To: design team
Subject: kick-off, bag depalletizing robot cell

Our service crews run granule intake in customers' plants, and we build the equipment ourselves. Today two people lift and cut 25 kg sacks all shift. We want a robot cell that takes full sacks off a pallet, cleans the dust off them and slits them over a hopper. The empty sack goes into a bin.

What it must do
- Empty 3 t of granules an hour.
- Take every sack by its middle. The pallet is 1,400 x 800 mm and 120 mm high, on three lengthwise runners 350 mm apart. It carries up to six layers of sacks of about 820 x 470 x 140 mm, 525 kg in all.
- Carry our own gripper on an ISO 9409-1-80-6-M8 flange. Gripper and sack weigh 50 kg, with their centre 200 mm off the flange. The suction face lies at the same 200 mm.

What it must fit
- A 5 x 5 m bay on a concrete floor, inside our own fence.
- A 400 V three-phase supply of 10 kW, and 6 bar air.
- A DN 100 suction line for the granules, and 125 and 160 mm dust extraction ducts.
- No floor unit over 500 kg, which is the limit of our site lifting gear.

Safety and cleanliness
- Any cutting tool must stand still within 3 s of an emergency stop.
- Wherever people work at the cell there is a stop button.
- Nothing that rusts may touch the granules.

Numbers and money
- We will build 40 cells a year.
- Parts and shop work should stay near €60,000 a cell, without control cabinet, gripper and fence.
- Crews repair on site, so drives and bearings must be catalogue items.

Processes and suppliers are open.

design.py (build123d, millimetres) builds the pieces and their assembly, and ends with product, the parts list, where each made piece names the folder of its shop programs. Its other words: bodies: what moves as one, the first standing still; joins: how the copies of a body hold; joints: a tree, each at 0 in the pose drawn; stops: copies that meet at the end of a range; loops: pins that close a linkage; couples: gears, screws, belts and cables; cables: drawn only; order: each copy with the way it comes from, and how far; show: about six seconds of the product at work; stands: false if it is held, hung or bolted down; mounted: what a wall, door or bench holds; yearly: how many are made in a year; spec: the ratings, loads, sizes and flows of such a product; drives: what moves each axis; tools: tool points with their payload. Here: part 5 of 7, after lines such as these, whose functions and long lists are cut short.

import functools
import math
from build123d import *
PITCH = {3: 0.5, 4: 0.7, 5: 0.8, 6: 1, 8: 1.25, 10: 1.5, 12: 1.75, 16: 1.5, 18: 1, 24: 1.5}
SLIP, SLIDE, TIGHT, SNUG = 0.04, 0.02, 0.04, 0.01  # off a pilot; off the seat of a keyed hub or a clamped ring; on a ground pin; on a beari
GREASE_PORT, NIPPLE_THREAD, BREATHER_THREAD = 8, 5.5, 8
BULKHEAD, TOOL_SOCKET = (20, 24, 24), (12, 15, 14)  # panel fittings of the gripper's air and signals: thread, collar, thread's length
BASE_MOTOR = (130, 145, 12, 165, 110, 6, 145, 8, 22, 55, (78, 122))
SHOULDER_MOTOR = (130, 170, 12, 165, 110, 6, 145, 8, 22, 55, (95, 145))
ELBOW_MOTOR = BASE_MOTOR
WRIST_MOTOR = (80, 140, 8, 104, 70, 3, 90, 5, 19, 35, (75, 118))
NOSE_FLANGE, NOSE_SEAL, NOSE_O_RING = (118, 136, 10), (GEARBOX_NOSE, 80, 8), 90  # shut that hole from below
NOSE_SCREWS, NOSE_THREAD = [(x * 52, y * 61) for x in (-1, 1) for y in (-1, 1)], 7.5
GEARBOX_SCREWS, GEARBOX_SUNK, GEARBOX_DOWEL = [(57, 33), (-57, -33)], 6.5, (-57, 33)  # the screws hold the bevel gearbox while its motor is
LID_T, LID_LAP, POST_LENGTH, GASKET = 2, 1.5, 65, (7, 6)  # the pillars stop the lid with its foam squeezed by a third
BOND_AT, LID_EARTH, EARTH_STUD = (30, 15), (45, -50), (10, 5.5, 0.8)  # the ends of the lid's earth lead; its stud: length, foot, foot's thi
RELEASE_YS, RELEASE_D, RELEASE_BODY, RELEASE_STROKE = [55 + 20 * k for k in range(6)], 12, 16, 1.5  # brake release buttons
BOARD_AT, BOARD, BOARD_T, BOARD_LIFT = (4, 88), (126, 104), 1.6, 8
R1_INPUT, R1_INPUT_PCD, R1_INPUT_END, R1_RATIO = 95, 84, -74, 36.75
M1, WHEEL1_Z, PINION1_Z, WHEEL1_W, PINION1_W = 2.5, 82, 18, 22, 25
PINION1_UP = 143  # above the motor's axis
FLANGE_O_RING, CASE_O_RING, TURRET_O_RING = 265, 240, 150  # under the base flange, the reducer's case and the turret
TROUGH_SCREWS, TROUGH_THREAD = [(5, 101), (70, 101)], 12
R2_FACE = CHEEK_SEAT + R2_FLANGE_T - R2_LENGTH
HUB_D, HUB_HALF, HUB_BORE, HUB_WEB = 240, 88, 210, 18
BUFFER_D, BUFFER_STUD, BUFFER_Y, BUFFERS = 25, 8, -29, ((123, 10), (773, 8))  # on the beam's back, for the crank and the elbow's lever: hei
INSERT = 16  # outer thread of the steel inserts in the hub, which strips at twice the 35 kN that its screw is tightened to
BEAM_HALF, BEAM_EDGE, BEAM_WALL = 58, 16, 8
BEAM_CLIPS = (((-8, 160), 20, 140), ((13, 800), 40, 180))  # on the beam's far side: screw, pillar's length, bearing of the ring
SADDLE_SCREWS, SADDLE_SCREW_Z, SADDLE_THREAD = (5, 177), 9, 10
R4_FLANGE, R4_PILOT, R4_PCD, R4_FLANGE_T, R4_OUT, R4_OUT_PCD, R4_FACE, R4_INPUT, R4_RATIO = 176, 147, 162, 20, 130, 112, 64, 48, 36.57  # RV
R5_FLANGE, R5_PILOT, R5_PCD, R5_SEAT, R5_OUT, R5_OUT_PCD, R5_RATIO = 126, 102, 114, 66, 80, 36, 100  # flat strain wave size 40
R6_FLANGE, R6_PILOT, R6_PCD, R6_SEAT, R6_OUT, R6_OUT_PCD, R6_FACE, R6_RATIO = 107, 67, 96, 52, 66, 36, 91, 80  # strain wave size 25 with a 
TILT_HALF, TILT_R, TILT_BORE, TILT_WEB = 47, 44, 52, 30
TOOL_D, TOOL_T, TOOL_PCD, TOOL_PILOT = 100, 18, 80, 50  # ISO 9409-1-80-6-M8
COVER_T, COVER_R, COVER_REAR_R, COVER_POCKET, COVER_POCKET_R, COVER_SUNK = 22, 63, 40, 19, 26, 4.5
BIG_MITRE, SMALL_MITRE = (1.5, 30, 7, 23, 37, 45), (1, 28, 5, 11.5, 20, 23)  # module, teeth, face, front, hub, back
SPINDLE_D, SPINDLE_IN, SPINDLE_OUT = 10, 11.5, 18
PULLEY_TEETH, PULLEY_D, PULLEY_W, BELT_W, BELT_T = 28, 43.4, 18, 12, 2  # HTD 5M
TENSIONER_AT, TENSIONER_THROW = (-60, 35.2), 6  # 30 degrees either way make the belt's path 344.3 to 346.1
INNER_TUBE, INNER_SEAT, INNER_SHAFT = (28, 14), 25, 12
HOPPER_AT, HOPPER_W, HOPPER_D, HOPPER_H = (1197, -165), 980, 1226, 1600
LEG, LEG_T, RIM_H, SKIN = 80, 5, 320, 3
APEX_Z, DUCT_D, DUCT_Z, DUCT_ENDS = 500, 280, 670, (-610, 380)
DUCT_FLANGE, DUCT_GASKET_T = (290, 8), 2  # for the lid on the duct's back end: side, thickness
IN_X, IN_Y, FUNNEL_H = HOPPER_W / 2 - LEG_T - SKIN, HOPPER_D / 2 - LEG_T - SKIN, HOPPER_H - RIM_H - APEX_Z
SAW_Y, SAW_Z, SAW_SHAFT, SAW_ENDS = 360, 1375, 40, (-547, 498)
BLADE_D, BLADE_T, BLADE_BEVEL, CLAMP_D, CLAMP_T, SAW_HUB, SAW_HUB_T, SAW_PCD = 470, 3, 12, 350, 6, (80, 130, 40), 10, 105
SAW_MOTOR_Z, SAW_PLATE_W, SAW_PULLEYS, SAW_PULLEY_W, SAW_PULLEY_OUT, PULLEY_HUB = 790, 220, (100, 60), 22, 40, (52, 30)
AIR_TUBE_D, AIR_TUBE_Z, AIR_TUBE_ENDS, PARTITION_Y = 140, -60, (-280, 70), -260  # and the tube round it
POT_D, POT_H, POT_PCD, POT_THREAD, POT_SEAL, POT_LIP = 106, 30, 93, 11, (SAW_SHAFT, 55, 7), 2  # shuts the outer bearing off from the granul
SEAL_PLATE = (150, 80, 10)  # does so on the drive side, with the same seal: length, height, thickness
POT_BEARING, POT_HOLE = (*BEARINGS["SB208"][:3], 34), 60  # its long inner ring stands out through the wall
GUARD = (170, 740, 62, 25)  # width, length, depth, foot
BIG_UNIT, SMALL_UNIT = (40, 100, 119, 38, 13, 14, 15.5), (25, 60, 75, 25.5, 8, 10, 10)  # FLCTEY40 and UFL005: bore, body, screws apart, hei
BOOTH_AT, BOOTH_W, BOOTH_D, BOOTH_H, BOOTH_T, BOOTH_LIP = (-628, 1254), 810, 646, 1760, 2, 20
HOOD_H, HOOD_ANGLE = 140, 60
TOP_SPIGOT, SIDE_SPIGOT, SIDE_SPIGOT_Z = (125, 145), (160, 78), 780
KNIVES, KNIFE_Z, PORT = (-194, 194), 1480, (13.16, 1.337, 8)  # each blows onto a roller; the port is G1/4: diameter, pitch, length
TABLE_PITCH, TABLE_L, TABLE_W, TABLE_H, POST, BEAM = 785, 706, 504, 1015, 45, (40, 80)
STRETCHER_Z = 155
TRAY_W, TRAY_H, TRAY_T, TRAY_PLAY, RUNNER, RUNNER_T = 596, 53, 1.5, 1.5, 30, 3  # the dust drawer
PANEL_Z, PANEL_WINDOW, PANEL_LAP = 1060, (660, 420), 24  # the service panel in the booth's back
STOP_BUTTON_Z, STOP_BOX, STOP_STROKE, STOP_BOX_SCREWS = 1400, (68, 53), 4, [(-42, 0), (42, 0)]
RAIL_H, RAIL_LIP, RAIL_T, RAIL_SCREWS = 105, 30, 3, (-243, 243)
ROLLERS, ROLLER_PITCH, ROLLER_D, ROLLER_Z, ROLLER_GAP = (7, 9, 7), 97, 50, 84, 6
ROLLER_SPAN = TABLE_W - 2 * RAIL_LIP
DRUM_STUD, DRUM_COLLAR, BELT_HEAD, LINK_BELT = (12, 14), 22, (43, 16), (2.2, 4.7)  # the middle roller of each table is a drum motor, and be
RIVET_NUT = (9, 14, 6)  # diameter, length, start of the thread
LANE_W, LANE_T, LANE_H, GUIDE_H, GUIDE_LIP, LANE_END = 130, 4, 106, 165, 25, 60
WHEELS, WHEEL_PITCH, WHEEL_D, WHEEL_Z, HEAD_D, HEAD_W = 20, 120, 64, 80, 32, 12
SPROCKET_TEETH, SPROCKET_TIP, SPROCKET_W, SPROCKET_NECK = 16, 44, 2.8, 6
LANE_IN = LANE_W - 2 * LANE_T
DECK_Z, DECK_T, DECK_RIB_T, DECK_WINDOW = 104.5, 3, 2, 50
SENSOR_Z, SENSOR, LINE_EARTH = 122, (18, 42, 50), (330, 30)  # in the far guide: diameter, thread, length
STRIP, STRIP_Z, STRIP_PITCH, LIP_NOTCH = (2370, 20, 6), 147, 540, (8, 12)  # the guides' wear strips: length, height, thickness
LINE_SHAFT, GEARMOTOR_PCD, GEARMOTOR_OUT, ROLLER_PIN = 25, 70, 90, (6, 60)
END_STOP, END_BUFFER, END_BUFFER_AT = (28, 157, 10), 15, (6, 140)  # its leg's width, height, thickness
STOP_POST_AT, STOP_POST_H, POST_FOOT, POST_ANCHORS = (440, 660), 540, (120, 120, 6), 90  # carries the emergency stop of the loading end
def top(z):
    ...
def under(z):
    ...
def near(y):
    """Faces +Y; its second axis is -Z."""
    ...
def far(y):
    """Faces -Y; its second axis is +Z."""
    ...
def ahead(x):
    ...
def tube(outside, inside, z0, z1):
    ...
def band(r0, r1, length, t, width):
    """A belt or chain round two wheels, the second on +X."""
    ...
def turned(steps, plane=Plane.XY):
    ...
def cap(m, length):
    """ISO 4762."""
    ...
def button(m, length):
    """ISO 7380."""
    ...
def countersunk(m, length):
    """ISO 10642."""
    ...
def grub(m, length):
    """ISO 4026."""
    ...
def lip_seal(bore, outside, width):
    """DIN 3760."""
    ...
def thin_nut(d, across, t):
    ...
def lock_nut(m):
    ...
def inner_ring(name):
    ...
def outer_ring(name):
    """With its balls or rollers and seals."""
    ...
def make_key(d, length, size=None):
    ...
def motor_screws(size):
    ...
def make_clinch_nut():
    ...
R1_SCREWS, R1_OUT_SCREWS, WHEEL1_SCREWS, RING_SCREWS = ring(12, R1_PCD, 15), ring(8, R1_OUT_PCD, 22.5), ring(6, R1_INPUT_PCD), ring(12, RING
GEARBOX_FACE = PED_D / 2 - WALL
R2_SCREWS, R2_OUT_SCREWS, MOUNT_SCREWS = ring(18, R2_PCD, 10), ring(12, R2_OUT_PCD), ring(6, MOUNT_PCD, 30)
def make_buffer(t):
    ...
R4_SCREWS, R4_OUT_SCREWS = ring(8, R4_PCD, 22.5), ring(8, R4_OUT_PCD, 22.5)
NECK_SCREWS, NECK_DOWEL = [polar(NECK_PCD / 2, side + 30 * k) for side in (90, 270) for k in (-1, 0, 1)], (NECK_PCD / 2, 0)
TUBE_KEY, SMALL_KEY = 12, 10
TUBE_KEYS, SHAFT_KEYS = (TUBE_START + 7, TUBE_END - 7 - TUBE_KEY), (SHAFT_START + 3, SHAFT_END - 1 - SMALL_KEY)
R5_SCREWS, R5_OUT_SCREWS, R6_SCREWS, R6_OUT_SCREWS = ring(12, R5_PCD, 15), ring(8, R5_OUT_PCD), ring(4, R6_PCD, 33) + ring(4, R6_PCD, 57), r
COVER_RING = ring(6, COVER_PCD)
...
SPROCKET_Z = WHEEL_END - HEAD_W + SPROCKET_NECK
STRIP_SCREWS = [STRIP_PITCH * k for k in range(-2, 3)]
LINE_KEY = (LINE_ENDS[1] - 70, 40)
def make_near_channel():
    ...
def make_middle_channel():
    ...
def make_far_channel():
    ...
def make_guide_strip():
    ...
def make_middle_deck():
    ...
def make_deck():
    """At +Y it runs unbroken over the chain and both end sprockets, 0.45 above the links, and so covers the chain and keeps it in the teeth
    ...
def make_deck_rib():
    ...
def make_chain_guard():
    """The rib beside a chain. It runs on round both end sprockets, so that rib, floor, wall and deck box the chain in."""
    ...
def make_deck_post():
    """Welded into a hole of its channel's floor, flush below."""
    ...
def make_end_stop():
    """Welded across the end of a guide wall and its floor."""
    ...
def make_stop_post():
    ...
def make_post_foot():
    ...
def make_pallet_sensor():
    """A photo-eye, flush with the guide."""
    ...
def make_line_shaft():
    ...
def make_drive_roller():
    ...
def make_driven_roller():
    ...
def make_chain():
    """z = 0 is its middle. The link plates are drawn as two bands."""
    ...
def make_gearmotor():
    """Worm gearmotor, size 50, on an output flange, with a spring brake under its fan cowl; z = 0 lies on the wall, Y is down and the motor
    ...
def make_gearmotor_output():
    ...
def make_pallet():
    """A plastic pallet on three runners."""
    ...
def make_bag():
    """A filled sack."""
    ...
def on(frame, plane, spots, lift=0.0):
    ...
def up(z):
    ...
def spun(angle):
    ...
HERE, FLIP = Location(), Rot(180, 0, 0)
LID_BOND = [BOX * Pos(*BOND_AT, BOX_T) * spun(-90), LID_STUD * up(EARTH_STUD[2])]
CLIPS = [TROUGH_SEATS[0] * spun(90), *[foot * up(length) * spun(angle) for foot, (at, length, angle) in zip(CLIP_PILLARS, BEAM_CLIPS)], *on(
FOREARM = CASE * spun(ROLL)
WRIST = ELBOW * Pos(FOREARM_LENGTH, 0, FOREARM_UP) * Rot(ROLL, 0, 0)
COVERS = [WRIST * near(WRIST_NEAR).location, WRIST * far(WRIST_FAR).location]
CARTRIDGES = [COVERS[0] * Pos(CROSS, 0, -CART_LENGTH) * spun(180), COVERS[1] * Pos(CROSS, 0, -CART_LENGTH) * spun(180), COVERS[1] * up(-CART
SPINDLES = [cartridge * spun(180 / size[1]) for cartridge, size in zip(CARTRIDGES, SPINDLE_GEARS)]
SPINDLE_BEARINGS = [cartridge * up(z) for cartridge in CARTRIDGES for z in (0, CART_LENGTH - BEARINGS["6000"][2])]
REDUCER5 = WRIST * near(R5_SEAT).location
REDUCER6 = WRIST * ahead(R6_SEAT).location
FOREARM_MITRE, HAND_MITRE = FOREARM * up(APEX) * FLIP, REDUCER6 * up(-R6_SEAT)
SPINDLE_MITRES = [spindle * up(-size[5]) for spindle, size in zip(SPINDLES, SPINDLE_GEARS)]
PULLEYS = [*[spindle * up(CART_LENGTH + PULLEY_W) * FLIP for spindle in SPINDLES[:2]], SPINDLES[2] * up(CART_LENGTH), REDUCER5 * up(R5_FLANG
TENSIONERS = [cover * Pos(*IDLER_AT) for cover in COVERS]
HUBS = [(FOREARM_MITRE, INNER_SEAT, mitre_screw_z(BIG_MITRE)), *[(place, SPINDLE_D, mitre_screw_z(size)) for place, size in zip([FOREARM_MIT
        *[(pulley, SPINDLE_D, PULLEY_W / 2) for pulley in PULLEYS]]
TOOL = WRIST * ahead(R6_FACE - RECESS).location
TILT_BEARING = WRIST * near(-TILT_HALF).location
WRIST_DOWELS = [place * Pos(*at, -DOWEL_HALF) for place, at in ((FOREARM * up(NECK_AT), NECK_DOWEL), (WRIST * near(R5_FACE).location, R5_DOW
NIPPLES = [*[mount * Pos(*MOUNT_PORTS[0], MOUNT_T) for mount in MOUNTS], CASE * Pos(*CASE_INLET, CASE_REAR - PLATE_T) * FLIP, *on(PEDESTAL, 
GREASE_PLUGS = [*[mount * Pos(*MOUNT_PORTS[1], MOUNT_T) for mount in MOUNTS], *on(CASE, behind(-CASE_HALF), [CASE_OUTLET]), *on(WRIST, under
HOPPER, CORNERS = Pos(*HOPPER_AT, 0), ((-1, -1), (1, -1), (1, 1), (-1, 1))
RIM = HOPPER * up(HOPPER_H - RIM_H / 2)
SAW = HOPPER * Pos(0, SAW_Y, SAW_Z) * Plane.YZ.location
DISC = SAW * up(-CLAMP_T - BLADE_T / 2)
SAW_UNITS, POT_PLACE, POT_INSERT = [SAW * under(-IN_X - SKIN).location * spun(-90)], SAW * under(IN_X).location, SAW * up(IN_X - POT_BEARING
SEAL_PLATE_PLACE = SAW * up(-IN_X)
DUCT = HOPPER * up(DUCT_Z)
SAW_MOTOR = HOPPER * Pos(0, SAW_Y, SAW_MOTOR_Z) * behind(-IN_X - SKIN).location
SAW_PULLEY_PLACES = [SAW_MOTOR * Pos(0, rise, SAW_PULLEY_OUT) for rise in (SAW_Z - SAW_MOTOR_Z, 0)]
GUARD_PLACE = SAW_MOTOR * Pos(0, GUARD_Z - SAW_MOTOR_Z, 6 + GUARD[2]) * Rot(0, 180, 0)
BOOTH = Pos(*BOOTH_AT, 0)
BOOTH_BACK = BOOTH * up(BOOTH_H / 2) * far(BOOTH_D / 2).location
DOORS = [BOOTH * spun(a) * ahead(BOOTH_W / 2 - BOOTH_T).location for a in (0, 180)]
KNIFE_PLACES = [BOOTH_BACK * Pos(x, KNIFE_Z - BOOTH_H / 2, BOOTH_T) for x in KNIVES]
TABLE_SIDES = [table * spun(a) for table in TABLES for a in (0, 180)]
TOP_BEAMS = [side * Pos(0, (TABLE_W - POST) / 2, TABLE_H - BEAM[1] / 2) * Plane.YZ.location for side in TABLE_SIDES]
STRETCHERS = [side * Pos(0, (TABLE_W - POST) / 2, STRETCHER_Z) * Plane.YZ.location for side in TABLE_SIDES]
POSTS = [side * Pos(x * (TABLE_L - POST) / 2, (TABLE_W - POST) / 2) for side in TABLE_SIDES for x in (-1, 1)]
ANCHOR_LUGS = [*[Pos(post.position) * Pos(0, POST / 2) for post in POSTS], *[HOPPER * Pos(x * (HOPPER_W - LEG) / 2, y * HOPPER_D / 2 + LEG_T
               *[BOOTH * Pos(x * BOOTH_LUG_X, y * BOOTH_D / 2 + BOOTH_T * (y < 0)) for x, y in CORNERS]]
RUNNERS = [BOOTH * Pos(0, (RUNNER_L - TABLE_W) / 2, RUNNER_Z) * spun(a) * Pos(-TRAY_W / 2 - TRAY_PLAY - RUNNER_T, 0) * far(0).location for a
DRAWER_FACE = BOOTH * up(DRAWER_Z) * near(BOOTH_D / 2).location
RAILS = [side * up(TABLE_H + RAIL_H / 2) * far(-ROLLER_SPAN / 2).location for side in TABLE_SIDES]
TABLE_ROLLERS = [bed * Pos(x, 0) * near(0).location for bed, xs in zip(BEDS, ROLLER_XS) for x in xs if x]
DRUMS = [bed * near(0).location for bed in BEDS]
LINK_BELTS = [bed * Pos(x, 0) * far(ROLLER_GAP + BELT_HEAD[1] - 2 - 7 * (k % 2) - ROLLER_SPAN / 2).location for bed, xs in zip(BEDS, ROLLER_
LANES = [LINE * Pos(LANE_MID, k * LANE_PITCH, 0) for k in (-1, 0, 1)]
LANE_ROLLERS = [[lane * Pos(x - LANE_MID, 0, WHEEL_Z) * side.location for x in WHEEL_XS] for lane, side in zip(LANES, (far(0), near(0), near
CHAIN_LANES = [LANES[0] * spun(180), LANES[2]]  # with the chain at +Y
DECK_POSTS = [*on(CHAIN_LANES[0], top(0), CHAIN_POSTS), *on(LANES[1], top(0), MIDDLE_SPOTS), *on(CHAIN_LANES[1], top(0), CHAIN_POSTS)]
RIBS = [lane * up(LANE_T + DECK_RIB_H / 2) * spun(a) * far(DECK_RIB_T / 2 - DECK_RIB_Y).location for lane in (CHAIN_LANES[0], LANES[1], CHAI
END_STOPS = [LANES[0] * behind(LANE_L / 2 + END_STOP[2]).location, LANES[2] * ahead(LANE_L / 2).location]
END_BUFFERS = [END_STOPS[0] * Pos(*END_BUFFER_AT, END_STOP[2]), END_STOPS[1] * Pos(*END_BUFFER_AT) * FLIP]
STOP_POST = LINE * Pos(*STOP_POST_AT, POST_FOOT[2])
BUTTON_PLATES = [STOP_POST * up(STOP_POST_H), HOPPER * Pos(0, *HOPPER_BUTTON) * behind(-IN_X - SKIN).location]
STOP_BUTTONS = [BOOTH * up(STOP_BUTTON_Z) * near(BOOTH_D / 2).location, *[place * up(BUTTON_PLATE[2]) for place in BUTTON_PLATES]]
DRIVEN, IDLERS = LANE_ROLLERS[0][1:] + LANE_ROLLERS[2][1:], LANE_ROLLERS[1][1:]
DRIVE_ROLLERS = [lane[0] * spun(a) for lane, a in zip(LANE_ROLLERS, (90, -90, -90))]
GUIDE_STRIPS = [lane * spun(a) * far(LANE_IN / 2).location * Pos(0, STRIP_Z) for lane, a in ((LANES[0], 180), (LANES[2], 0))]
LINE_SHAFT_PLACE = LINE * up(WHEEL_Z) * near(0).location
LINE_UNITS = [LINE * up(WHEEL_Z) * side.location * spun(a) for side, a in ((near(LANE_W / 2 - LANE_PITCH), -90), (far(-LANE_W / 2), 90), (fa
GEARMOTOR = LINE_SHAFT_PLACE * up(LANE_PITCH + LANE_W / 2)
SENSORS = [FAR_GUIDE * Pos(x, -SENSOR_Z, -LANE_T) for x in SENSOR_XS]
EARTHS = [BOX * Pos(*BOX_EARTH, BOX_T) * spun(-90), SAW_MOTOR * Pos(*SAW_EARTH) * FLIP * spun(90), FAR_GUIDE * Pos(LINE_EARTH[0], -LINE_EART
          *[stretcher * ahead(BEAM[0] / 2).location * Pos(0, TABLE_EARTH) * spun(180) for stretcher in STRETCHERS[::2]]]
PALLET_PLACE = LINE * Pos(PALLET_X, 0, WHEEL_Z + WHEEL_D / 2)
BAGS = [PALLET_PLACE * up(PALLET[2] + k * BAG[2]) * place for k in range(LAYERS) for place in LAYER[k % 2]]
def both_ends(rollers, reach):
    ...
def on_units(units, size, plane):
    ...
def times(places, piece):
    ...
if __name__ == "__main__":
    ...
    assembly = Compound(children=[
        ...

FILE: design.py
        *times([*[spindle * up(z) for spindle in SPINDLES for z in SPINDLE_KEYS], *[FOREARM * up(z) for z in SHAFT_KEYS]], make_key(SPINDLE_D, SMALL_KEY)),  # Small key
        FOREARM_MITRE * make_mitre(BIG_MITRE, INNER_SEAT),  # Tube mitre-1
        SPINDLE_MITRES[0] * make_mitre(BIG_MITRE, SPINDLE_D),  # Bend mitre-1
        *times([FOREARM_MITRE, *SPINDLE_MITRES[1:], HAND_MITRE], make_mitre(SMALL_MITRE, SPINDLE_D)),  # Twist mitre
        WRIST * make_wrist_housing(),  # Wrist housing-1
        *times(CARTRIDGES, make_cartridge()),  # Cartridge
        *times(SPINDLES, make_spindle()),  # Spindle
        *times(SPINDLE_BEARINGS, inner_ring("6000")),  # Spindle bearing inner
        *times(SPINDLE_BEARINGS, outer_ring("6000")),  # Spindle bearing outer
        *times(PULLEYS, make_pulley()),  # Wrist pulley
        *times([place * hub_screw(bore - SLIDE + 8, z).location for place, bore, z in HUBS], grub(3, 4)),  # Hub screw
        *times([cover * up((PULLEY_W - BELT_W) / 2) for cover in COVERS], make_wrist_belt()),  # Wrist belt
        *times(TENSIONERS, make_eccentric()),  # Eccentric
        *times([place * up(IDLER_Z) for place in TENSIONERS], inner_ring("3904")),  # Tensioner bearing inner
        *times([place * up(IDLER_Z) for place in TENSIONERS], outer_ring("3904")),  # Tensioner bearing outer
        *times([cover * Pos(*TENSIONER_AT, ECCENTRIC_H) for cover in COVERS], button(5, 25)),  # Tensioner screw
        *times(COVERS, make_wrist_cover()),  # Wrist cover
        *times([place for cover in COVERS for place in on(cover, top(COVER_T - COVER_SUNK), COVER_SCREWS)], cap(4, 30)),  # Cover screw
        REDUCER5 * make_reducer5_case(),  # Bend reducer case-1
        REDUCER5 * make_reducer5_output(),  # Bend reducer output-1
        REDUCER5 * make_reducer5_input(),  # Bend reducer input-1
        *times(on(REDUCER5, top(R5_FLANGE_T - 6), R5_SCREWS), cap(5, 30)),  # Bend reducer screw
        WRIST * make_tilt_body(),  # Tilt body-1
        *times(on(WRIST, far(TILT_WEB), R5_OUT_SCREWS), cap(8, 25)),  # Tilt screw
        TILT_BEARING * inner_ring("6810"),  # Tilt bearing inner-1
        TILT_BEARING * outer_ring("6810"),  # Tilt bearing outer-1
        REDUCER6 * make_reducer6_case(),  # Twist reducer case-1
        REDUCER6 * make_reducer6_output(),  # Twist reducer output-1
        REDUCER6 * make_reducer6_input(),  # Twist reducer input-1
        *times(on(REDUCER6, top(R6_FLANGE_T), R6_SCREWS), cap(5, 30)),  # Twist reducer screw
        TOOL * make_tool_flange(),  # Tool flange-1
        *times(on(TOOL, top(TOOL_T - 10), R6_OUT_SCREWS), button(6, 16)),  # Tool flange screw
        *times([HOPPER * Pos(x * HOPPER_W / 2, y * HOPPER_D / 2) * spun(90 * k) for k, (x, y) in enumerate(CORNERS)], make_hopper_leg()),  # Hopper leg
        *times([RIM * spun(a) * far(-IN_Y).location for a in (0, 180)], make_rim_end()),  # Rim end
        RIM * ahead(-IN_X - SKIN).location * make_rim_side(),  # Rim side-1
        RIM * ahead(IN_X).location * make_outer_rim_side(),  # Outer rim side-1
        *times([HOPPER * spun(a) * Plane((0, 0, APEX_Z), (0, 1, 0), (FUNNEL_H, 0, -IN_X)).location for a in (0, 180)], make_side_slope()),  # Side slope
        *times([HOPPER * spun(a) * Plane((0, 0, APEX_Z), (-1, 0, 0), (0, FUNNEL_H, -IN_Y)).location for a in (0, 180)], make_end_slope()),  # End slope
        DUCT * make_duct(),  # Duct-1
        DUCT * up(PIPE_Z) * make_suction_pipe(),  # Suction pipe-1
        DUCT * up(AIR_TUBE_Z) * make_air_tube(),  # Air tube-1
        DUCT * far(PARTITION_Y).location * make_duct_partition(),  # Duct partition-1
        DUCT * near(DUCT_ENDS[1] - DUCT_FLANGE[1]).location * make_duct_flange(),  # Duct flange-1
        DUCT * near(DUCT_ENDS[1]).location * make_duct_gasket(),  # Duct gasket-1
        DUCT * near(DUCT_ENDS[1] + DUCT_GASKET_T).location * make_duct_lid(),  # Duct lid-1
        *times(on(DUCT, near(DUCT_ENDS[1] + DUCT_GASKET_T + SKIN), DUCT_LID_SCREWS), button(6, 12)),  # Duct lid screw
        SAW * make_saw_shaft(),  # Disc shaft-1
        DISC * make_saw_hub(),  # Disc hub-1
        DISC * make_inner_clamp(),  # Inner clamp-1
        DISC * up(CLAMP_T) * make_blade(),  # Blade-1
        DISC * up(CLAMP_T + BLADE_T) * make_outer_clamp(),  # Outer clamp-1
        *times(on(DISC, under(-SAW_HUB_T), SAW_SCREWS), cap(6, 25)),  # Blade screw
        *times([*[DISC * spun(a) * up(HUB_SET_Z) * ahead(SAW_SHAFT / 2 + 16).location for a in (0, 180)],
                *[place * up(z) * ahead(bore / 2 + 16).location for place, z, bore in zip(SAW_PULLEY_PLACES, PULLEY_SET_Z, (SAW_SHAFT, 19))]], grub(8, 16)),  # Set screw
        POT_PLACE * make_bearing_pot(),  # Bearing pot-1
        SEAL_PLATE_PLACE * make_disc_seal_plate(),  # Disc seal plate-1
        *times([POT_PLACE * up(POT_SEAL_Z), SEAL_PLATE_PLACE], lip_seal(*POT_SEAL)),  # Disc seal
        POT_INSERT * make_insert_ring(),  # Pot bearing inner-1
        POT_INSERT * outer_ring("SB208"),  # Pot bearing outer-1
        *times(on(POT_PLACE, under(-SKIN), POT_SCREWS), button(5, 12)),  # Pot screw
        SAW_UNITS[0] * make_unit_housing(BIG_UNIT),  # Disc bearing housing-1
        SAW_UNITS[0] * make_unit_ring(BIG_UNIT),  # Disc bearing ring-1
        *times([unit * collar_screw(size).location for units, size in (([POT_INSERT], POT_BEARING), (SAW_UNITS, BIG_UNIT), (LINE_UNITS, SMALL_UNIT)) for unit in units], grub(6, 6)),  # Collar screw
        *times(on_units(SAW_UNITS, BIG_UNIT, under(-SKIN - SEAL_PLATE[2])), button(10, 40)),  # Disc bearing screw
        *times(on_units(SAW_UNITS, BIG_UNIT, top(BIG_UNIT[4])), turned(tube(20, 10.5, 0, 2))),  # Disc bearing washer
        *times(on_units(SAW_UNITS, BIG_UNIT, top(BIG_UNIT[4] + 2)), lock_nut(10)),  # Disc bearing nut
        SAW_MOTOR * make_saw_plate(),  # Disc motor plate-1
        HOPPER * Pos(-IN_X - SKIN, 0) * far(SAW_Y - SAW_PLATE_W / 2 + 6).location * make_motor_gusset(),  # Motor gusset-1
        SAW_MOTOR * spun(-90) * make_saw_motor(),  # Disc motor-1
        SAW_MOTOR * spun(180) * make_saw_rotor(),  # Disc rotor-1
        *times(on(SAW_MOTOR, top(6), SAW_MOTOR_SCREWS), cap(6, 16)),  # Disc motor screw
        SAW_PULLEY_PLACES[0] * make_saw_pulley(SAW_PULLEYS[0], SAW_SHAFT),  # Disc pulley-1
        SAW_PULLEY_PLACES[1] * make_saw_pulley(SAW_PULLEYS[1], 19, PULLEY_HUB),  # Motor pulley-1
        SAW_PULLEY_PLACES[0] * up(3) * spun(-90) * band(SAW_PULLEYS[0] / 2, SAW_PULLEYS[1] / 2, SAW_Z - SAW_MOTOR_Z, 3, SAW_PULLEY_W - 6),  # Disc belt-1
        GUARD_PLACE * make_belt_guard(),  # Belt guard-1
        *times(on(GUARD_PLACE, under(GUARD[2] - 1.5), [(x, -y) for x, y in GUARD_SCREWS]), button(6, 8)),  # Guard screw
        BOOTH * spun(180) * up(BOOTH_H / 2) * far(BOOTH_D / 2).location * make_booth_front(),  # Booth front-1
        BOOTH_BACK * make_booth_back(),  # Booth back-1
        *times(DOORS, make_door_wall()),  # Door wall
        BOOTH * up(BOOTH_H + HOOD_H) * FLIP * make_hood(),  # Hood-1
        BOOTH * up(BOOTH_H + HOOD_H) * make_spigot(TOP_SPIGOT),  # Top spigot-1
        BOOTH * up(SIDE_SPIGOT_Z) * far(-BOOTH_D / 2).location * make_spigot(SIDE_SPIGOT),  # Side spigot-1
        *times([door * up(-2) for door in DOORS], make_curtain()),  # Curtain
        *times([door * Pos(0, CURTAIN_SPOTS[0][1], -7) for door in DOORS], make_curtain_bar()),  # Curtain bar
        *times([place for door in DOORS for place in on(door, top(BOOTH_T), CURTAIN_SPOTS)], button(5, 10)),  # Curtain screw
        *times(KNIFE_PLACES, make_air_knife()),  # Air knife
        *times([knife * FLIP for knife in KNIFE_PLACES], make_hose_fitting()),  # Hose fitting
        *times(on(BOOTH_BACK, under(0), [(x, -y) for x, y in KNIFE_SPOTS]), button(6, 16)),  # Knife screw
        BOOTH * up(PANEL_Z) * near(BOOTH_D / 2).location * make_service_panel(),  # Service panel-1
        *times(on(BOOTH_BACK, top(BOOTH_T), BACK_NUTS), make_clinch_nut()),  # Panel nut
        *times(on(BOOTH_BACK, under(-BOOTH_T), [(x, -y) for x, y in BACK_SCREWS]), button(4, 8)),  # Panel screw
        *times(STOP_BUTTONS, make_stop_box()),  # Emergency stop
        *times([place * up(STOP_BOX[1]) for place in STOP_BUTTONS], make_stop_cap()),  # Emergency stop cap
        *times(BUTTON_PLATES, make_button_plate()),  # Button plate
        *times([place for stop in STOP_BUTTONS[1:] for place in on(stop, top(BOOTH_T), STOP_BOX_SCREWS)], button(4, 6)),  # Button screw
        STOP_POST * up(STOP_POST_H / 2) * make_stop_post(),  # Stop post-1
        STOP_POST * up(-POST_FOOT[2]) * make_post_foot(),  # Post foot-1
        BOOTH * Pos(0, (BOOTH_D - TRAY_D) / 2, RUNNER_Z + RUNNER_T) * make_dust_tray(),  # Dust tray-1
        DRAWER_FACE * make_drawer_front(),  # Drawer front-1
        DRAWER_FACE * up(BOOTH_T) * make_handle(),  # Drawer handle-1
        *times(on(DRAWER_FACE, under(-TRAY_T), HANDLE_SPOTS), button(5, 12)),  # Handle screw
        *times(RUNNERS, make_runner()),  # Runner
        *times([post * up(TABLE_H / 2) for post in POSTS], make_table_post()),  # Table post
        *times(ANCHOR_LUGS, make_anchor_lug()),  # Anchor lug
        *times(TOP_BEAMS, make_top_beam()),  # Top beam
        *times([place for beam in TOP_BEAMS for place in on(beam, near(BEAM[1] / 2), [(RAIL_SCREW_X, z) for z in RAIL_SCREWS])], make_rivet_nut()),  # Rivet nut
        *times(STRETCHERS, make_stretcher()),  # Stretcher
        *times([side * Pos((TABLE_L - POST) / 2, 0, z) * far(0).location for side in TABLE_SIDES for z in (STRETCHER_Z, TABLE_H - BEAM[1] / 2)], make_cross_beam()),  # Cross beam
        *times(RAILS[:2] + RAILS[4:], make_rail()),  # Rail
        *times(RAILS[2:4], make_booth_rail()),  # Booth rail
        *times([place for rail in RAILS for place in on(rail, near(RAIL_T - RAIL_H / 2), [(x, -RAIL_SCREW_IN) for x in RAIL_SCREWS])], button(6, 16)),  # Rail screw
        *times([roller * FLIP for roller in TABLE_ROLLERS], make_shell(ROLLER_SPAN, ROLLER_D, BELT_HEAD)),  # Table roller
        *times(TABLE_ROLLERS, make_axle(ROLLER_SPAN)),  # Table axle
        *times([drum * FLIP for drum in DRUMS], make_shell(ROLLER_SPAN, ROLLER_D, BELT_HEAD)),  # Drum shell
        *times(LINK_BELTS, band(BELT_HEAD[0] / 2, BELT_HEAD[0] / 2, ROLLER_PITCH, *LINK_BELT)),  # Link belt
        *times(DRUMS, make_axle(ROLLER_SPAN, True)),  # Drum stator
        *times(both_ends(TABLE_ROLLERS, ROLLER_SPAN / 2 + RAIL_T), button(8, 16)),  # Table axle screw
        *times(both_ends(DRUMS, ROLLER_SPAN / 2 + RAIL_T), thin_nut(DRUM_STUD[0], 18, 6)),  # Drum nut
        LANES[0] * make_near_channel(),  # Near channel-1
        LANES[1] * make_middle_channel(),  # Middle channel-1
        LANES[2] * make_far_channel(),  # Far channel-1
        *times(DRIVEN, make_driven_roller()),  # Driven roller
        *times(DRIVEN, make_axle(LANE_IN)),  # Driven axle
        *times(IDLERS, make_shell(LANE_IN, WHEEL_D)),  # Idler roller
        *times(IDLERS, make_axle(LANE_IN)),  # Idler axle
        *times(both_ends(DRIVEN + IDLERS, LANE_W / 2), button(8, 16)),  # Lane axle screw
        LINE_SHAFT_PLACE * make_line_shaft(),  # Line shaft-1
        LINE_SHAFT_PLACE * up(LINE_KEY[0]) * make_key(LINE_SHAFT, LINE_KEY[1]),  # Line key-1
        *times(DRIVE_ROLLERS, make_drive_roller()),  # Drive roller
        *times([roller * ahead(-ROLLER_PIN[1] / 2).location for roller in DRIVE_ROLLERS], turned(tube(ROLLER_PIN[0], 3.6, 0, ROLLER_PIN[1]))),  # Roller pin
        *times(LINE_UNITS, make_unit_housing(SMALL_UNIT)),  # Line bearing housing
        *times(LINE_UNITS, make_unit_ring(SMALL_UNIT)),  # Line bearing ring
        *times(on_units(LINE_UNITS, SMALL_UNIT, under(-LANE_T)), button(8, 25)),  # Line bearing screw
        *times(on_units(LINE_UNITS, SMALL_UNIT, top(SMALL_UNIT[4])), lock_nut(8)),  # Line bearing nut
        GEARMOTOR * make_gearmotor(),  # Gearmotor-1
        *times(on(GEARMOTOR, under(-LANE_T), GEARMOTOR_SCREWS), button(8, 16)),  # Gearmotor screw
        *times(SENSORS, make_pallet_sensor()),  # Pallet sensor
        *times([sensor * up(LANE_T) for sensor in SENSORS], thin_nut(SENSOR[0], 24, 4)),  # Sensor nut
        GEARMOTOR * make_gearmotor_output(),  # Gearmotor output-1
        *times([lane[0] * up(SPROCKET_Z + SPROCKET_W / 2) for lane in LANE_ROLLERS[::2]], make_chain()),  # Chain
        *times(DECK_POSTS, make_deck_post()),  # Deck post
        *times([RIBS[k] for k in (0, 2, 3, 4)], make_deck_rib()),  # Deck rib
        *times([RIBS[1], RIBS[5]], make_chain_guard()),  # Chain guard
        *times([lane * up(DECK_Z) for lane in CHAIN_LANES], make_deck()),  # Deck
        LANES[1] * up(DECK_Z) * make_middle_deck(),  # Middle deck-1
        *times([post * up(DECK_Z + DECK_T) for post in DECK_POSTS], button(6, 12)),  # Deck screw
        *times(END_STOPS, make_end_stop()),  # End stop
        *times(END_BUFFERS, make_buffer(END_BUFFER)),  # End buffer
        *times(GUIDE_STRIPS, make_guide_strip()),  # Guide strip
        *times([strip * Pos(x, 0, STRIP[2]) for strip in GUIDE_STRIPS for x in STRIP_SCREWS], countersunk(6, 10)),  # Strip screw
        PALLET_PLACE * make_pallet(),  # Pallet-1
        *times(BAGS, make_bag()),  # Bag
    ])


# ================================================================ bill of materials: name: (copies, what it is)
ORANGE, YELLOW, BLACK, WHITE = "#f47d1e paint", "#e6d62c paint", "#23282d paint", "#e4ecf5 paint"
LIME, GREEN, PURPLE, BLUE, PALE = "#a9ea3f paint", "#62d022 paint", "#a351fd paint", "#76adff paint", "#c5f4ee paint"
S235, S355, DC01, SS304, ALU, CRMO, GEAR_STEEL = "mild steel S235", "structural steel S355", "steel DC01", "stainless steel 304", "aluminium 6061-T6", "alloy steel 42CrMo4", "case-hardening steel 16MnCr5"


def made(material, finish, **more):
    return {"material": material, "finish": finish, **more}


def bought(name, finish=None, grams=None, **more):
    return {"bought": name, **({"finish": finish} if finish else {}), **({"grams": grams} if grams else {}), **more}


def screw(name):
    return bought(name, "blackened steel")


def threads(m, plane, spots, depth, male=False, pitch=None):
    return [{"male": male, "d": m, "pitch": pitch or PITCH[m], "from": list(plane.from_local_coords((x, y, 0))), "to": list(plane.from_local_coords((x, y, -depth)))} for x, y in spots]


def pillar(m, length, stud, bore):
    return bought(f"hexagon pillar M{m} x {length:g}, male and female", "zinc steel", material="steel", threads=threads(m, top(0), [(0, 0)], stud, True) + threads(m, top(length), [(0, 0)], bore))


def shaft_end(z):
    return threads(6, top(z), [(0, 0)], 18)


def mitre(size, bore):
    return bought(f"hardened mitre gear module {size[0]:g}, {size[1]} teeth, bore {bore}", "steel", material="steel", threads=threads(3, hub_screw(size[4], mitre_screw_z(size)), [(0, 0)], (size[4] - bore) / 2))


def buffer(t):
    return bought(f"polyurethane buffer {BUFFER_D} x {t} with M6 stud", "black rubber", material="rubber PU", threads=threads(6, top(0), [(0, 0)], BUFFER_STUD, True))


def nbr_ring(bore):
    return bought(f"O-ring {bore} x 2", "black rubber", material="rubber NBR")


def axle_ends(span):
    return threads(8, top(span / 2), [(0, 0)], 15) + threads(8, under(-span / 2), [(0, 0)], 15)


def drum_studs(end):
    return [thread for face in (top(end), under(-end)) for thread in threads(DRUM_STUD[0], face, [(0, 0)], DRUM_STUD[1], True)]


SERVO1 = "AC servo motor 130 frame 400 V 2 kW 6.4 N m 3000 rpm (4500 at most) with 24 V brake and absolute encoder"
SERVO2 = "AC servo motor 130 frame 400 V 3 kW 9.55 N m 3000 rpm (4500 at most) with 24 V brake and absolute encoder"
SERVO4 = "AC servo motor 80 frame 400 V 750 W 2.39 N m 3000 rpm (5000 at most) with 24 V brake and absolute encoder"
PUSH_BUTTON, EMERGENCY_STOP = "push button switch 12 mm, IP65, momentary, 24 V 2 A", "emergency stop switch in a housing, IP65, latching, two opening contacts, 24 V 2 A"
BEVEL = "right-angle servo gearbox 1:1, size 110"
CYCLO1, CYCLO2, CYCLO4 = "hollow cycloidal reducer RV-100C 36.75:1", "cycloidal reducer RV-160N, 201:1 near and 125.21:1 far", "hollow cycloidal reducer RV-27C 36.57:1"
WAVE5, WAVE6 = "flat strain wave gearbox size 40, 100:1, with input shaft", "strain wave gearbox size 25, 80:1, with input shaft"
DISC_MOTOR, LINE_MOTOR = "three-phase brake motor IEC 80 B14 400 V 0.75 kW 1400 rpm, spring brake 7.5 N m", "geared motor with worm gear size 50, 30:1, 400 V 0.37 kW, spring brake 4 N m, bore 25"
TABLE_ROLLER, DRUM_MOTOR = "antistatic conveyor roller 50 x 444 with poly-V head and M8 spindle", "drum motor roller 50 x 444 with poly-V head and M12 studs, 24 V 50 W"
DRIVEN_ROLLER, IDLER_ROLLER = "pallet roller 64 x 122, polyurethane, with sprocket 05B-1, 16 teeth", "pallet roller 64 x 122, polyamide"
BIG_FLANGE, SMALL_FLANGE = "two-bolt flange ball bearing unit FLCTEY40", "two-bolt flange ball bearing unit UFL005"
INSERT_BEARING = "sealed insert ball bearing SB208 with cylindrical outer ring, 40 x 80"
ROD_BEARING, ELBOW_BEARING, TENSIONER_BEARING = "sealed cylindrical roller bearing SL04 5005-PP", "taper roller bearing 32007", "double-row ball bearing 3904-2RS"
BOM = {
    "Floor plate": (1, made(S235, YELLOW)), "Plinth face": (2, made(S235, ORANGE)), "Plinth side": (2, made(S235, ORANGE)), "Shelf": (1, made(S235, ORANGE)),
    "Front wall": (1, made(S235, ORANGE)), "Back wall": (1, made(S235, ORANGE)), "Side wall": (1, made(S235, ORANGE)), "Hatch wall": (1, made(S235, ORANGE)),
    "Hatch": (1, made(S235, ORANGE)), "Hatch screw": (6, screw("ISO7380 M6x12")), "Top plate": (1, made(S235, ORANGE)),
    "Sump floor": (1, made(S235, ORANGE)), "Sleeve seal": (1, bought("shaft seal DIN 3760 68 x 85 x 10", "black rubber", material="rubber NBR")),
    "Nose flange": (1, made(ALU, "aluminium")), "Nose seal": (1, bought("shaft seal DIN 3760 60 x 80 x 8", "black rubber", material="rubber NBR")), "Nose screw": (len(NOSE_SCREWS), screw("ISO7380 M5x16")),

    "Nose O-ring": (1, nbr_ring(NOSE_O_RING)), "Flange O-ring": (1, nbr_ring(FLANGE_O_RING)), "Case O-ring": (1, nbr_ring(CASE_O_RING)), "Turret O-ring": (1, nbr_ring(TURRET_O_RING)),
    "Breather": (1, bought("gearbox breather M8 with dust filter", "brass", 8, threads=threads(GREASE_PORT, top(0), [(0, 0)], BREATHER_THREAD, True))), "Gearbox dowel": (1, bought("ISO2338 8x20")),
    "Filler plug": (2, bought("screw plug DIN 908 M24 x 1.5", "zinc steel", 55, threads=threads(24, top(0), [(0, 0)], 14, True))),
    "Connector box": (1, made(DC01, WHITE)), "Lid pillar": (4, pillar(5, POST_LENGTH, 7, 10)), "Box lid": (1, made(DC01, "#cbe0f8 paint")), "Lid screw": (4, screw("ISO7380 M5x10")),
    "Lid gasket": (1, bought("self-adhesive closed-cell foam gasket 7 x 6", "black rubber", material="foam")), "Lid washer": (4, bought("NYLON M5")),
    "Power socket": (1, bought("keyed bulkhead connector Han 10 B with insert Han 18 EE, 500 V 16 A", "grey paint", 160)),
    "Signal socket": (1, bought("keyed bulkhead connector Han 10 B with insert Han 42 DD, 250 V 10 A", "grey paint", 160)), "Socket screw": (8, screw("ISO4762 M4x8")), "Clinch nut": (8, bought("CLINCH M4")),
    "Earth stud": (1, bought("weld stud ISO 13918 PT M4 x 10", "copper", material="steel", threads=threads(4, top(EARTH_STUD[0]), [(0, 0)], EARTH_STUD[0] - EARTH_STUD[2], True))), "Earth nut": (1, bought("ISO4032 M4", "zinc steel")),
    "Earth lug": (len(EARTHS + LID_BOND), bought("serrated ring terminal M4, 4 mm2", "zinc steel", material="copper")), "Box earth screw": (2, bought("ISO4762 M4x8", "zinc steel")), "Earth screw": (len(EARTHS) - 1, bought("ISO4762 M4x6", "zinc steel")),
    "Release button": (6, bought(PUSH_BUTTON, "stainless steel", 8, threads=threads(RELEASE_D, top(0), [(0, 0)], RELEASE_BODY, True, 0.75))), "Release cap": (6, bought(PUSH_BUTTON, "black plastic", 1)),
    "Release nut": (6, bought("panel nut M12 x 0.75", "stainless steel", 1.5, threads=threads(RELEASE_D, top(3), [(0, 0)], 3, False, 0.75))),
    "Air bulkhead": (2, bought("push-in bulkhead union M20 x 1 for 10 mm hose", "nickel", 45, threads=threads(BULKHEAD[0], top(0), [(0, 0)], BULKHEAD[2], True, 1))),
    "Bulkhead nut": (2, bought("panel nut M20 x 1", "nickel", 7, threads=threads(BULKHEAD[0], top(5), [(0, 0)], 5, False, 1))),
    "Tool socket": (1, bought("keyed panel connector M12, 8 poles, 30 V 2 A", "nickel", 20, threads=threads(TOOL_SOCKET[0], top(0), [(0, 0)], TOOL_SOCKET[2], True, 1))),
    "Tool socket nut": (1, bought("panel nut M12 x 1", "nickel", 2, threads=threads(TOOL_SOCKET[0], top(3), [(0, 0)], 3, False, 1))),
    "Board pillar": (6, pillar(3, BOARD_LIFT, 6, 6)), "Brake board": (1, made("FR4", "green")), "Board screw": (6, screw("ISO4762 M3x6")),
    "Base motor": (1, bought(SERVO1, BLACK, 5600)), "Base rotor": (1, bought(SERVO1, "steel", 1700, threads=shaft_end(BASE_MOTOR[9]))), "Base motor screw": (4, screw("ISO4762 M8x35")),
    "Bevel gearbox": (1, bought(BEVEL, "grey paint", 6500, threads=threads(8, far(-GEARBOX_FACE), motor_screws(BASE_MOTOR), 18) + threads(5, far(-GEARBOX_FACE), GEARBOX_SCREWS, 12))),
    "Gearbox screw": (2, screw("ISO4762 M5x12")), "Bevel input": (1, bought(BEVEL, "steel", 1200)),
    "Bevel output": (1, bought(BEVEL, "steel", 1200, threads=shaft_end(PINION1_UP + PINION1_W - 1))),
    "Base pinion": (1, made(GEAR_STEEL, "steel")), "End washer": (4, made("steel C45", "blackened steel")), "Base pinion screw": (1, screw("ISO4762 M6x16")),
    "Base flange": (1, made(S355, ORANGE)), "Flange screw": (8, screw("ISO4762 M10x35")), "Dust ring": (1, made(ALU, YELLOW)), "Ring screw": (12, screw("ISO4762 M5x20")),
    "Base reducer case": (1, bought(CYCLO1, "steel", 8500, threads=threads(10, under(0), R1_SCREWS, 22))), "Base reducer output": (1, bought(CYCLO1, "steel", 8800)),
    "Base reducer input": (1, bought(CYCLO1, "steel", 2200, threads=threads(6, under(R1_INPUT_END), WHEEL1_SCREWS, 15))), "Base reducer screw": (12, screw("ISO4762 M10x45")),
    "Base wheel": (1, made(CRMO, "steel")), "Wheel screw": (6, screw("ISO4762 M6x20")),
    "Turret": (1, made("ductile iron", ORANGE)), "Turret screw": (8, screw("ISO4762 M12x70")), "Cable sleeve": (1, made(S355, "zinc steel")),
    "Shelf grommet": (2, bought("multi-hole cable grommet 40, two holes", "black rubber", material="rubber EPDM")),
    "Harness clamp": (2, bought("multi-hole cable clamp insert 58, twelve holes", "black rubber", material="rubber EPDM")),
    "Stop plate": (1, made(S235, ORANGE)), "Stop screw": (2, screw("ISO4762 M12x45")), "Stop pin": (2, made(CRMO, "steel")),
    "Stop sleeve": (2, bought("polyurethane buffer sleeve 30 x 25 for a 20 mm pin, 90 Shore A", "black rubber", material="rubber PU")), "Crank buffer": (1, buffer(BUFFERS[0][1])), "Lever buffer": (1, buffer(BUFFERS[1][1])),
    "Grease nipple": (len(NIPPLES), bought("grease nipple DIN 71412 A M8", "zinc steel", 5, threads=threads(GREASE_PORT, top(0), [(0, 0)], NIPPLE_THREAD, True))), "Grease plug": (len(GREASE_PLUGS), screw("ISO4026 M8x8")),
    "Thread insert": (len(R2_OUT_SCREWS), bought("solid steel thread insert M12 in M16 x 1.5, 18 long", "steel", material="steel",
                                                 threads=threads(INSERT, top(0), [(0, 0)], R2_FACE - HUB_WEB, True) + threads(12, top(0), [(0, 0)], R2_FACE - HUB_WEB))),
    "Shoulder reducer case": (2, bought(CYCLO2, ORANGE, 6800)), "Shoulder reducer output": (2, bought(CYCLO2, "steel", 14600)), "Shoulder reducer input": (2, bought(CYCLO2, "steel", 700)),
    "Output screw": (2 * len(R2_OUT_SCREWS), screw("ISO4762 M12x90")), "Motor mount": (2, made(ALU, ORANGE)), "Mount seal": (2, bought("O-ring 177 x 2", "black rubber", material="rubber NBR")),
    "Motor seal": (2, bought("O-ring 110 x 2", "black rubber", material="rubber NBR")), "Mount screw": (2 * len(R2_SCREWS), screw("ISO4762 M8x45")),
    "Elbow motor": (1, bought(SERVO1, BLACK, 5600)), "Elbow rotor": (1, bought(SERVO1, "steel", 1700, threads=shaft_end(ELBOW_MOTOR[9]))),
    "Shoulder motor": (1, bought(SERVO2, BLACK, 6600)), "Shoulder rotor": (1, bought(SERVO2, "steel", 2200, threads=shaft_end(SHOULDER_MOTOR[9]))), "Shoulder motor screw": (8, screw("ISO4762 M8x20")),
    "Mount cover": (2, made("aluminium 5052-H32", ORANGE)), "Mount cover screw": (12, screw("ISO7380 M4x10")),
    "Lower arm": (1, made("aluminium A356", ORANGE)), "Grommet": (2, bought("multi-hole cable grommet 50, eight holes", "black rubber", material="rubber EPDM")),
    "Cable trough": (1, made(DC01, ORANGE)), "Trough screw": (len(TROUGH_SCREWS), screw("ISO7380 M6x12")),
    "Saddle": (1, made(DC01, ORANGE)), "Crank shield": (1, made(DC01, ORANGE)), "Saddle screw": (len(SADDLE_SCREWS), screw("ISO7380 M5x10")),
    "Conduit clip": (len(CLIPS), bought("rubber-lined P-clip DIN 3016, 30 x 20", "zinc steel", 25)), "Clip screw": (len(CLIPS) - 1, screw("ISO7380 M6x10")),
    "Short pillar": (1, pillar(6, BEAM_CLIPS[0][1], BEAM_WALL, 10)), "Long pillar": (1, pillar(6, BEAM_CLIPS[1][1], BEAM_WALL, 10)),
    "Crank": (1, made("steel C45", ORANGE)), "Rod eye": (2, made(S355, ORANGE)), "Rod tube": (1, made(S355, YELLOW)), "Rod pin": (2, made(CRMO, "steel")),
    "Rod bearing inner": (2, bought(ROD_BEARING, "steel", 70)), "Rod bearing outer": (2, bought(ROD_BEARING, "steel", 170)),
    "Pin washer": (4, made("steel C45", ORANGE)), "Pin screw": (4, screw("ISO7380 M8x16")),
    "Yoke": (1, made("ductile iron", "#f0a81c paint")), "Trunnion": (2, made("steel C45", "#f0a81c paint")), "Trunnion screw": (16, screw("ISO7380 M6x16")),
    "Elbow bearing inner": (2, bought(ELBOW_BEARING, "steel", 85)), "Elbow bearing outer": (2, bought(ELBOW_BEARING, "steel", 140)),
    "Seal ring": (2, bought("Nilos ring 32007 XAV", "zinc steel", material="steel")), "Shim": (2, bought("shim washer DIN 988 35 x 45 x 0.5", "steel", material="steel")),
    "Dowel": (2, bought("ISO2338 8x20")), "Gear case": (1, made(ALU, YELLOW)), "Foot screw": (8, screw("ISO4762 M8x35")), "Motor plate": (1, made(ALU, YELLOW)), "Plate screw": (6, screw("ISO4762 M6x16")),
    "Plate dowel": (2, bought("ISO2338 6x20")), "Outlet bracket": (1, made(DC01, YELLOW)), "Bracket screw": (2, screw("ISO7380 M5x10")),
    "Motor adapter": (3, made(ALU, WHITE)), "Lip seal": (3, bought("shaft seal DIN 3760 30 x 42 x 7", "black rubber", material="rubber FKM")),
    "Wrist motor shield": (3, bought(SERVO4, WHITE, 350)), "Wrist motor": (3, bought(SERVO4, BLACK, 2000)), "Wrist rotor": (3, bought(SERVO4, "steel", 750, threads=shaft_end(WRIST_MOTOR[9]))),
    "Wrist motor screw": (12, screw("ISO4762 M5x40")),
    "Roll pinion": (1, made(GEAR_STEEL, "steel")), "Bend pinion": (1, made(GEAR_STEEL, "steel")), "Twist pinion": (1, made(GEAR_STEEL, "steel")),
    "Roll pinion screw": (1, screw("ISO4762 M6x70")), "Bend pinion screw": (1, screw("ISO4762 M6x50")), "Twist pinion screw": (1, screw("ISO4762 M6x35")),
    "Roll wheel": (1, made(GEAR_STEEL, "steel")), "Bend wheel": (1, made(GEAR_STEEL, "steel")), "Twist wheel": (1, made(GEAR_STEEL, "steel")),
    "Roll circlip": (1, bought("circlip Seeger SW 48 x 1.5", "blackened steel", material="spring steel")),
    "Tube circlip": (1, bought("circlip DIN 471 25 x 1.2", "blackened steel", material="spring steel")), "Shaft circlip": (1, bought("circlip DIN 471 10 x 1", "blackened steel", material="spring steel")),
    "Roll reducer case": (1, bought(CYCLO4, "steel", 2700)), "Roll reducer output": (1, bought(CYCLO4, "steel", 5100, threads=threads(8, top(R4_FACE), R4_OUT_SCREWS, 18))),
    "Roll reducer input": (1, bought(CYCLO4, "steel", 700)), "Cowl": (1, made(ALU, YELLOW)), "Cowl screw": (8, screw("ISO4762 M6x70")),
    "Forearm root": (1, made(S355, YELLOW)), "Root screw": (8, screw("ISO4762 M8x35")), "Forearm tube": (1, made(S355, YELLOW)), "Forearm neck": (1, made(S355, YELLOW)),
    "Neck screw": (len(NECK_SCREWS), screw("ISO4762 M8x50")), "Wrist dowel": (len(WRIST_DOWELS), bought("ISO2338 6x12")),
    "Bend tube": (1, made(CRMO, "steel")), "Tube key": (2, bought("parallel key DIN 6885-3 8 x 5 x 12", "steel", material="steel")),
    "Rear bearing inner": (1, bought("BEARING 6805")), "Rear bearing outer": (1, bought("BEARING 6805")), "Front bearing inner": (1, bought("BEARING 6005")), "Front bearing outer": (1, bought("BEARING 6005")),
    "Wave spring": (1, bought("wave spring for a 37 mm bearing seat, free height 3, 60 N at 2", "steel", material="spring steel", flexible=True)),
    "Twist shaft": (1, made(CRMO, "steel")), "Shaft bearing inner": (2, bought("BEARING 6800")), "Shaft bearing outer": (2, bought("BEARING 6800")),
    "Small key": (8, bought("parallel key DIN 6885 3 x 3 x 10", "steel", material="steel")),
    "Tube mitre": (1, mitre(BIG_MITRE, INNER_SEAT)), "Bend mitre": (1, mitre(BIG_MITRE, SPINDLE_D)), "Twist mitre": (4, mitre(SMALL_MITRE, SPINDLE_D)), "Hub screw": (len(HUBS), screw("ISO4026 M3x4")),
    "Wrist housing": (1, made(ALU, "#f0a81c paint")), "Cartridge": (3, made("aluminium 7075-T6", "aluminium")), "Spindle": (3, made(CRMO, "steel")),
    "Spindle bearing inner": (6, bought("BEARING 6000")), "Spindle bearing outer": (6, bought("BEARING 6000")),
    "Wrist pulley": (4, bought("steel timing pulley HTD 5M, 28 teeth, one flange, bore 10", "steel", material="steel", threads=threads(3, hub_screw(PULLEY_D - 5, PULLEY_W / 2), [(0, 0)], (PULLEY_D - 5 - SPINDLE_D) / 2))),
    "Wrist belt": (2, bought("timing belt HTD 345-5M-12", "black rubber", material="rubber CR")), "Eccentric": (2, made("steel C45", "blackened steel")), "Tensioner screw": (2, screw("ISO7380 M5x25")),
    "Tensioner bearing inner": (2, bought(TENSIONER_BEARING, "steel", 18)), "Tensioner bearing outer": (2, bought(TENSIONER_BEARING, "steel", 35)),
    "Wrist cover": (2, made(ALU, "#e05a14 paint")), "Cover screw": (24, screw("ISO4762 M4x30")),
    "Bend reducer case": (1, bought(WAVE5, "steel", 2000, threads=threads(4, top(R5_FLANGE_T), COVER_RING, 15))),
    "Bend reducer output": (1, bought(WAVE5, "steel", 1100, threads=threads(8, under(R5_FACE - R5_SEAT), R5_OUT_SCREWS, 13))), "Bend reducer input": (1, bought(WAVE5, "steel", 500)),
    "Bend reducer screw": (len(R5_SCREWS), screw("ISO4762 M5x30")), "Tilt body": (1, made(ALU, ORANGE)), "Tilt screw": (len(R5_OUT_SCREWS), screw("ISO4762 M8x25")),
    "Tilt bearing inner": (1, bought("ball bearing 6810-2RS", "steel", 22)), "Tilt bearing outer": (1, bought("ball bearing 6810-2RS", "steel", 30)),
    "Twist reducer case": (1, bought(WAVE6, ORANGE, 1100)), "Twist reducer output": (1, bought(WAVE6, "steel", 650, threads=threads(6, top(R6_FACE - R6_SEAT), R6_OUT_SCREWS, 13))),
    "Twist reducer input": (1, bought(WAVE6, "steel", 250)), "Twist reducer screw": (len(R6_SCREWS), screw("ISO4762 M5x30")),
    "Tool flange": (1, made(CRMO, "blackened steel")), "Tool flange screw": (len(R6_OUT_SCREWS), screw("ISO7380 M6x16")),
    "Hopper leg": (4, made(S235, LIME)), "Rim end": (2, made(SS304, "stainless steel")), "Rim side": (1, made(SS304, "stainless steel")), "Outer rim side": (1, made(SS304, "stainless steel")),
    "Side slope": (2, made(SS304, "stainless steel")), "End slope": (2, made(SS304, "stainless steel")),
    "Duct": (1, made(SS304, "stainless steel")), "Suction pipe": (1, made(SS304, "stainless steel")), "Air tube": (1, made(SS304, "stainless steel")), "Duct partition": (1, made(SS304, "stainless steel")),
    "Duct flange": (1, made(SS304, "stainless steel")), "Duct lid": (1, made(SS304, "stainless steel")), "Duct lid screw": (len(DUCT_LID_SCREWS), bought("ISO7380 M6x12", "stainless steel")),
    "Duct gasket": (1, bought("self-adhesive flat gasket 290 x 290 x 2, bore 274", "black rubber", material="rubber EPDM")),
    "Disc shaft": (1, made(SS304, "stainless steel")), "Disc hub": (1, made(SS304, "stainless steel")),
    "Inner clamp": (1, made(SS304, "stainless steel")), "Blade": (1, made("stainless steel 420", "stainless steel")), "Outer clamp": (1, made(SS304, "stainless steel")),
    "Blade screw": (6, bought("ISO4762 M6x25", "stainless steel")), "Set screw": (4, bought("ISO4026 M8x16", "stainless steel")),
    "Bearing pot": (1, made(SS304, "stainless steel")), "Disc seal plate": (1, made(SS304, "stainless steel")),
    "Disc seal": (2, bought("shaft seal DIN 3760 40 x 55 x 7, stainless spring", "black rubber", material="rubber FKM")),
    "Pot bearing inner": (1, bought(INSERT_BEARING, "steel", 230, threads=threads(6, collar_screw(POT_BEARING), [(0, 0)], 6))), "Pot bearing outer": (1, bought(INSERT_BEARING, "steel", 270)),
    "Pot screw": (len(POT_SCREWS), bought("ISO7380 M5x12", "stainless steel")),
    "Disc bearing housing": (1, bought(BIG_FLANGE, "grey paint", 900)), "Disc bearing ring": (1, bought(BIG_FLANGE, "steel", 300, threads=threads(6, collar_screw(BIG_UNIT), [(0, 0)], 6))),
    "Disc bearing screw": (2, bought("ISO7380 M10x40", "stainless steel")), "Disc bearing washer": (2, bought("ISO7089 M10", "stainless steel")), "Disc bearing nut": (2, bought("ISO7040 M10", "stainless steel")),
    "Collar screw": (5, screw("ISO4026 M6x6")), "Disc motor plate": (1, made(S235, LIME)), "Motor gusset": (1, made(S235, LIME)),
    "Disc motor": (1, bought(DISC_MOTOR, "#2a58eb paint", 10000, threads=threads(6, top(0), SAW_MOTOR_SCREWS, 14))), "Disc rotor": (1, bought(DISC_MOTOR, "steel", 3000)), "Disc motor screw": (4, screw("ISO4762 M6x16")),
    "Disc pulley": (1, bought("poly-V pulley PJ6 100, bore 40", "steel", 1100, threads=threads(8, ahead(SAW_PULLEYS[0] / 2), [(0, PULLEY_SET_Z[0])], (SAW_PULLEYS[0] - SAW_SHAFT) / 2))),
    "Motor pulley": (1, bought("poly-V pulley PJ6 60 with hub, bore 19 with keyway", "steel", 850, threads=threads(8, ahead(PULLEY_HUB[0] / 2), [(0, PULLEY_SET_Z[1])], (PULLEY_HUB[0] - 19) / 2))),
    "Disc belt": (1, bought("elastic poly-V belt 6 PJ 1355, stretched to 1422", "black rubber", material="rubber EPDM")), "Belt guard": (1, made(DC01, LIME)), "Guard screw": (4, screw("ISO7380 M6x8")),
    "Booth front": (1, made(DC01, BLUE)), "Booth back": (1, made(DC01, BLUE)), "Door wall": (2, made(DC01, BLUE)), "Hood": (1, made(DC01, PALE)),
    "Top spigot": (1, made(DC01, BLUE)), "Side spigot": (1, made(DC01, BLUE)), "Curtain": (2, bought("soft PVC strip curtain 560 x 550 x 2", "#39457e plastic", material="PVC")),
    "Curtain bar": (2, made(S235, "zinc steel")), "Curtain screw": (8, screw("ISO7380 M5x10")),
    "Air knife": (2, bought("compressed-air knife 560 mm, G1/4 inlet, 6 bar", "aluminium", 1400, threads=threads(6, under(0), [(-16, 0), (16, 0)], 16) + threads(PORT[0], under(0), [(0, 0)], 12, False, PORT[1]))),
    "Hose fitting": (2, bought("push-in fitting G1/4 for 10 mm hose, with sealing ring", "nickel", 25, threads=threads(PORT[0], top(0), [(0, 0)], PORT[2], True, PORT[1]))),
    "Knife screw": (4, screw("ISO7380 M6x16")), "Service panel": (1, made(DC01, BLUE)), "Panel nut": (len(BACK_NUTS), bought("CLINCH M4")), "Panel screw": (len(BACK_SCREWS), screw("ISO7380 M4x8")),
    "Emergency stop": (len(STOP_BUTTONS), bought(EMERGENCY_STOP, "yellow plastic", 170)), "Emergency stop cap": (len(STOP_BUTTONS), bought(EMERGENCY_STOP, "red plastic", 25)),
    "Button plate": (len(BUTTON_PLATES), made(S235, LIME)), "Button screw": (2 * len(BUTTON_PLATES), screw("ISO7380 M4x6")), "Stop post": (1, made(S235, LIME)), "Post foot": (1, made(S235, LIME)),
    "Dust tray": (1, made(DC01, BLUE)), "Drawer front": (1, made(DC01, BLUE)), "Runner": (2, made(S235, PURPLE)), "Handle screw": (2, screw("ISO7380 M5x12")),
    "Drawer handle": (1, bought("bow handle 10 x 120 with M5 threads", "aluminium", material="aluminium", threads=threads(5, under(0), HANDLE_SPOTS, 12))), "Anchor lug": (len(ANCHOR_LUGS), made(S235, "grey paint")),
    "Table post": (12, made(S235, PURPLE)), "Top beam": (6, made(S235, PURPLE)), "Stretcher": (6, made(S235, PURPLE)), "Cross beam": (12, made(S235, PURPLE)),
    "Rail": (4, made(S235, GREEN)), "Booth rail": (2, made(S235, GREEN)), "Rail screw": (12, screw("ISO7380 M6x16")),
    "Rivet nut": (12, bought("knurled rivet nut M6, flush head", "zinc steel", material="steel", threads=threads(6, top(-RIVET_NUT[2]), [(0, 0)], RIVET_NUT[1] - RIVET_NUT[2]))),
    "Link belt": (len(LINK_BELTS), bought("elastic poly-V belt 2 PJ 330", "black rubber", material="rubber EPDM")),
    "Table roller": (len(TABLE_ROLLERS), bought(TABLE_ROLLER, "#e8f09a plastic", 750)), "Table axle": (len(TABLE_ROLLERS), bought(TABLE_ROLLER, "zinc steel", 500, threads=axle_ends(ROLLER_SPAN))),
    "Drum shell": (3, bought(DRUM_MOTOR, "#e8f09a plastic", 750)), "Drum nut": (6, bought("ISO4035 M12")), "Table axle screw": (2 * len(TABLE_ROLLERS), screw("ISO7380 M8x16")),
    "Drum stator": (3, bought(DRUM_MOTOR, "zinc steel", 1700, threads=drum_studs(ROLLER_SPAN / 2 + DRUM_STUD[1]))),
    "Near channel": (1, made(S235, "#b6f220 paint")), "Middle channel": (1, made(S235, "#b6f220 paint")), "Far channel": (1, made(S235, "#b6f220 paint")),
    "Driven roller": (len(DRIVEN), bought(DRIVEN_ROLLER, "#fa9a14 plastic", 520)), "Driven axle": (len(DRIVEN), bought(DRIVEN_ROLLER, "zinc steel", 150, threads=axle_ends(LANE_IN))),
    "Idler roller": (len(IDLERS), bought(IDLER_ROLLER, "white plastic", 300)), "Idler axle": (len(IDLERS), bought(IDLER_ROLLER, "zinc steel", 150, threads=axle_ends(LANE_IN))),
    "Lane axle screw": (2 * len(DRIVEN + IDLERS), screw("ISO7380 M8x16")),
    "Line shaft": (1, made("steel C45", "zinc steel")), "Line key": (1, bought("parallel key DIN 6885 8 x 7 x 40", "steel", material="steel")), "Drive roller": (3, made("steel C45", "zinc steel")),
    "Roller pin": (3, bought("spring pin ISO 8752 6 x 60", "blackened steel", material="spring steel")), "Guide strip": (2, made(S235, "#b6f220 paint")), "Strip screw": (2 * len(STRIP_SCREWS), screw("ISO10642 M6x10")),
    "Line bearing housing": (3, bought(SMALL_FLANGE, BLACK, 150)), "Line bearing ring": (3, bought(SMALL_FLANGE, "steel", 90, threads=threads(6, collar_screw(SMALL_UNIT), [(0, 0)], 6))),
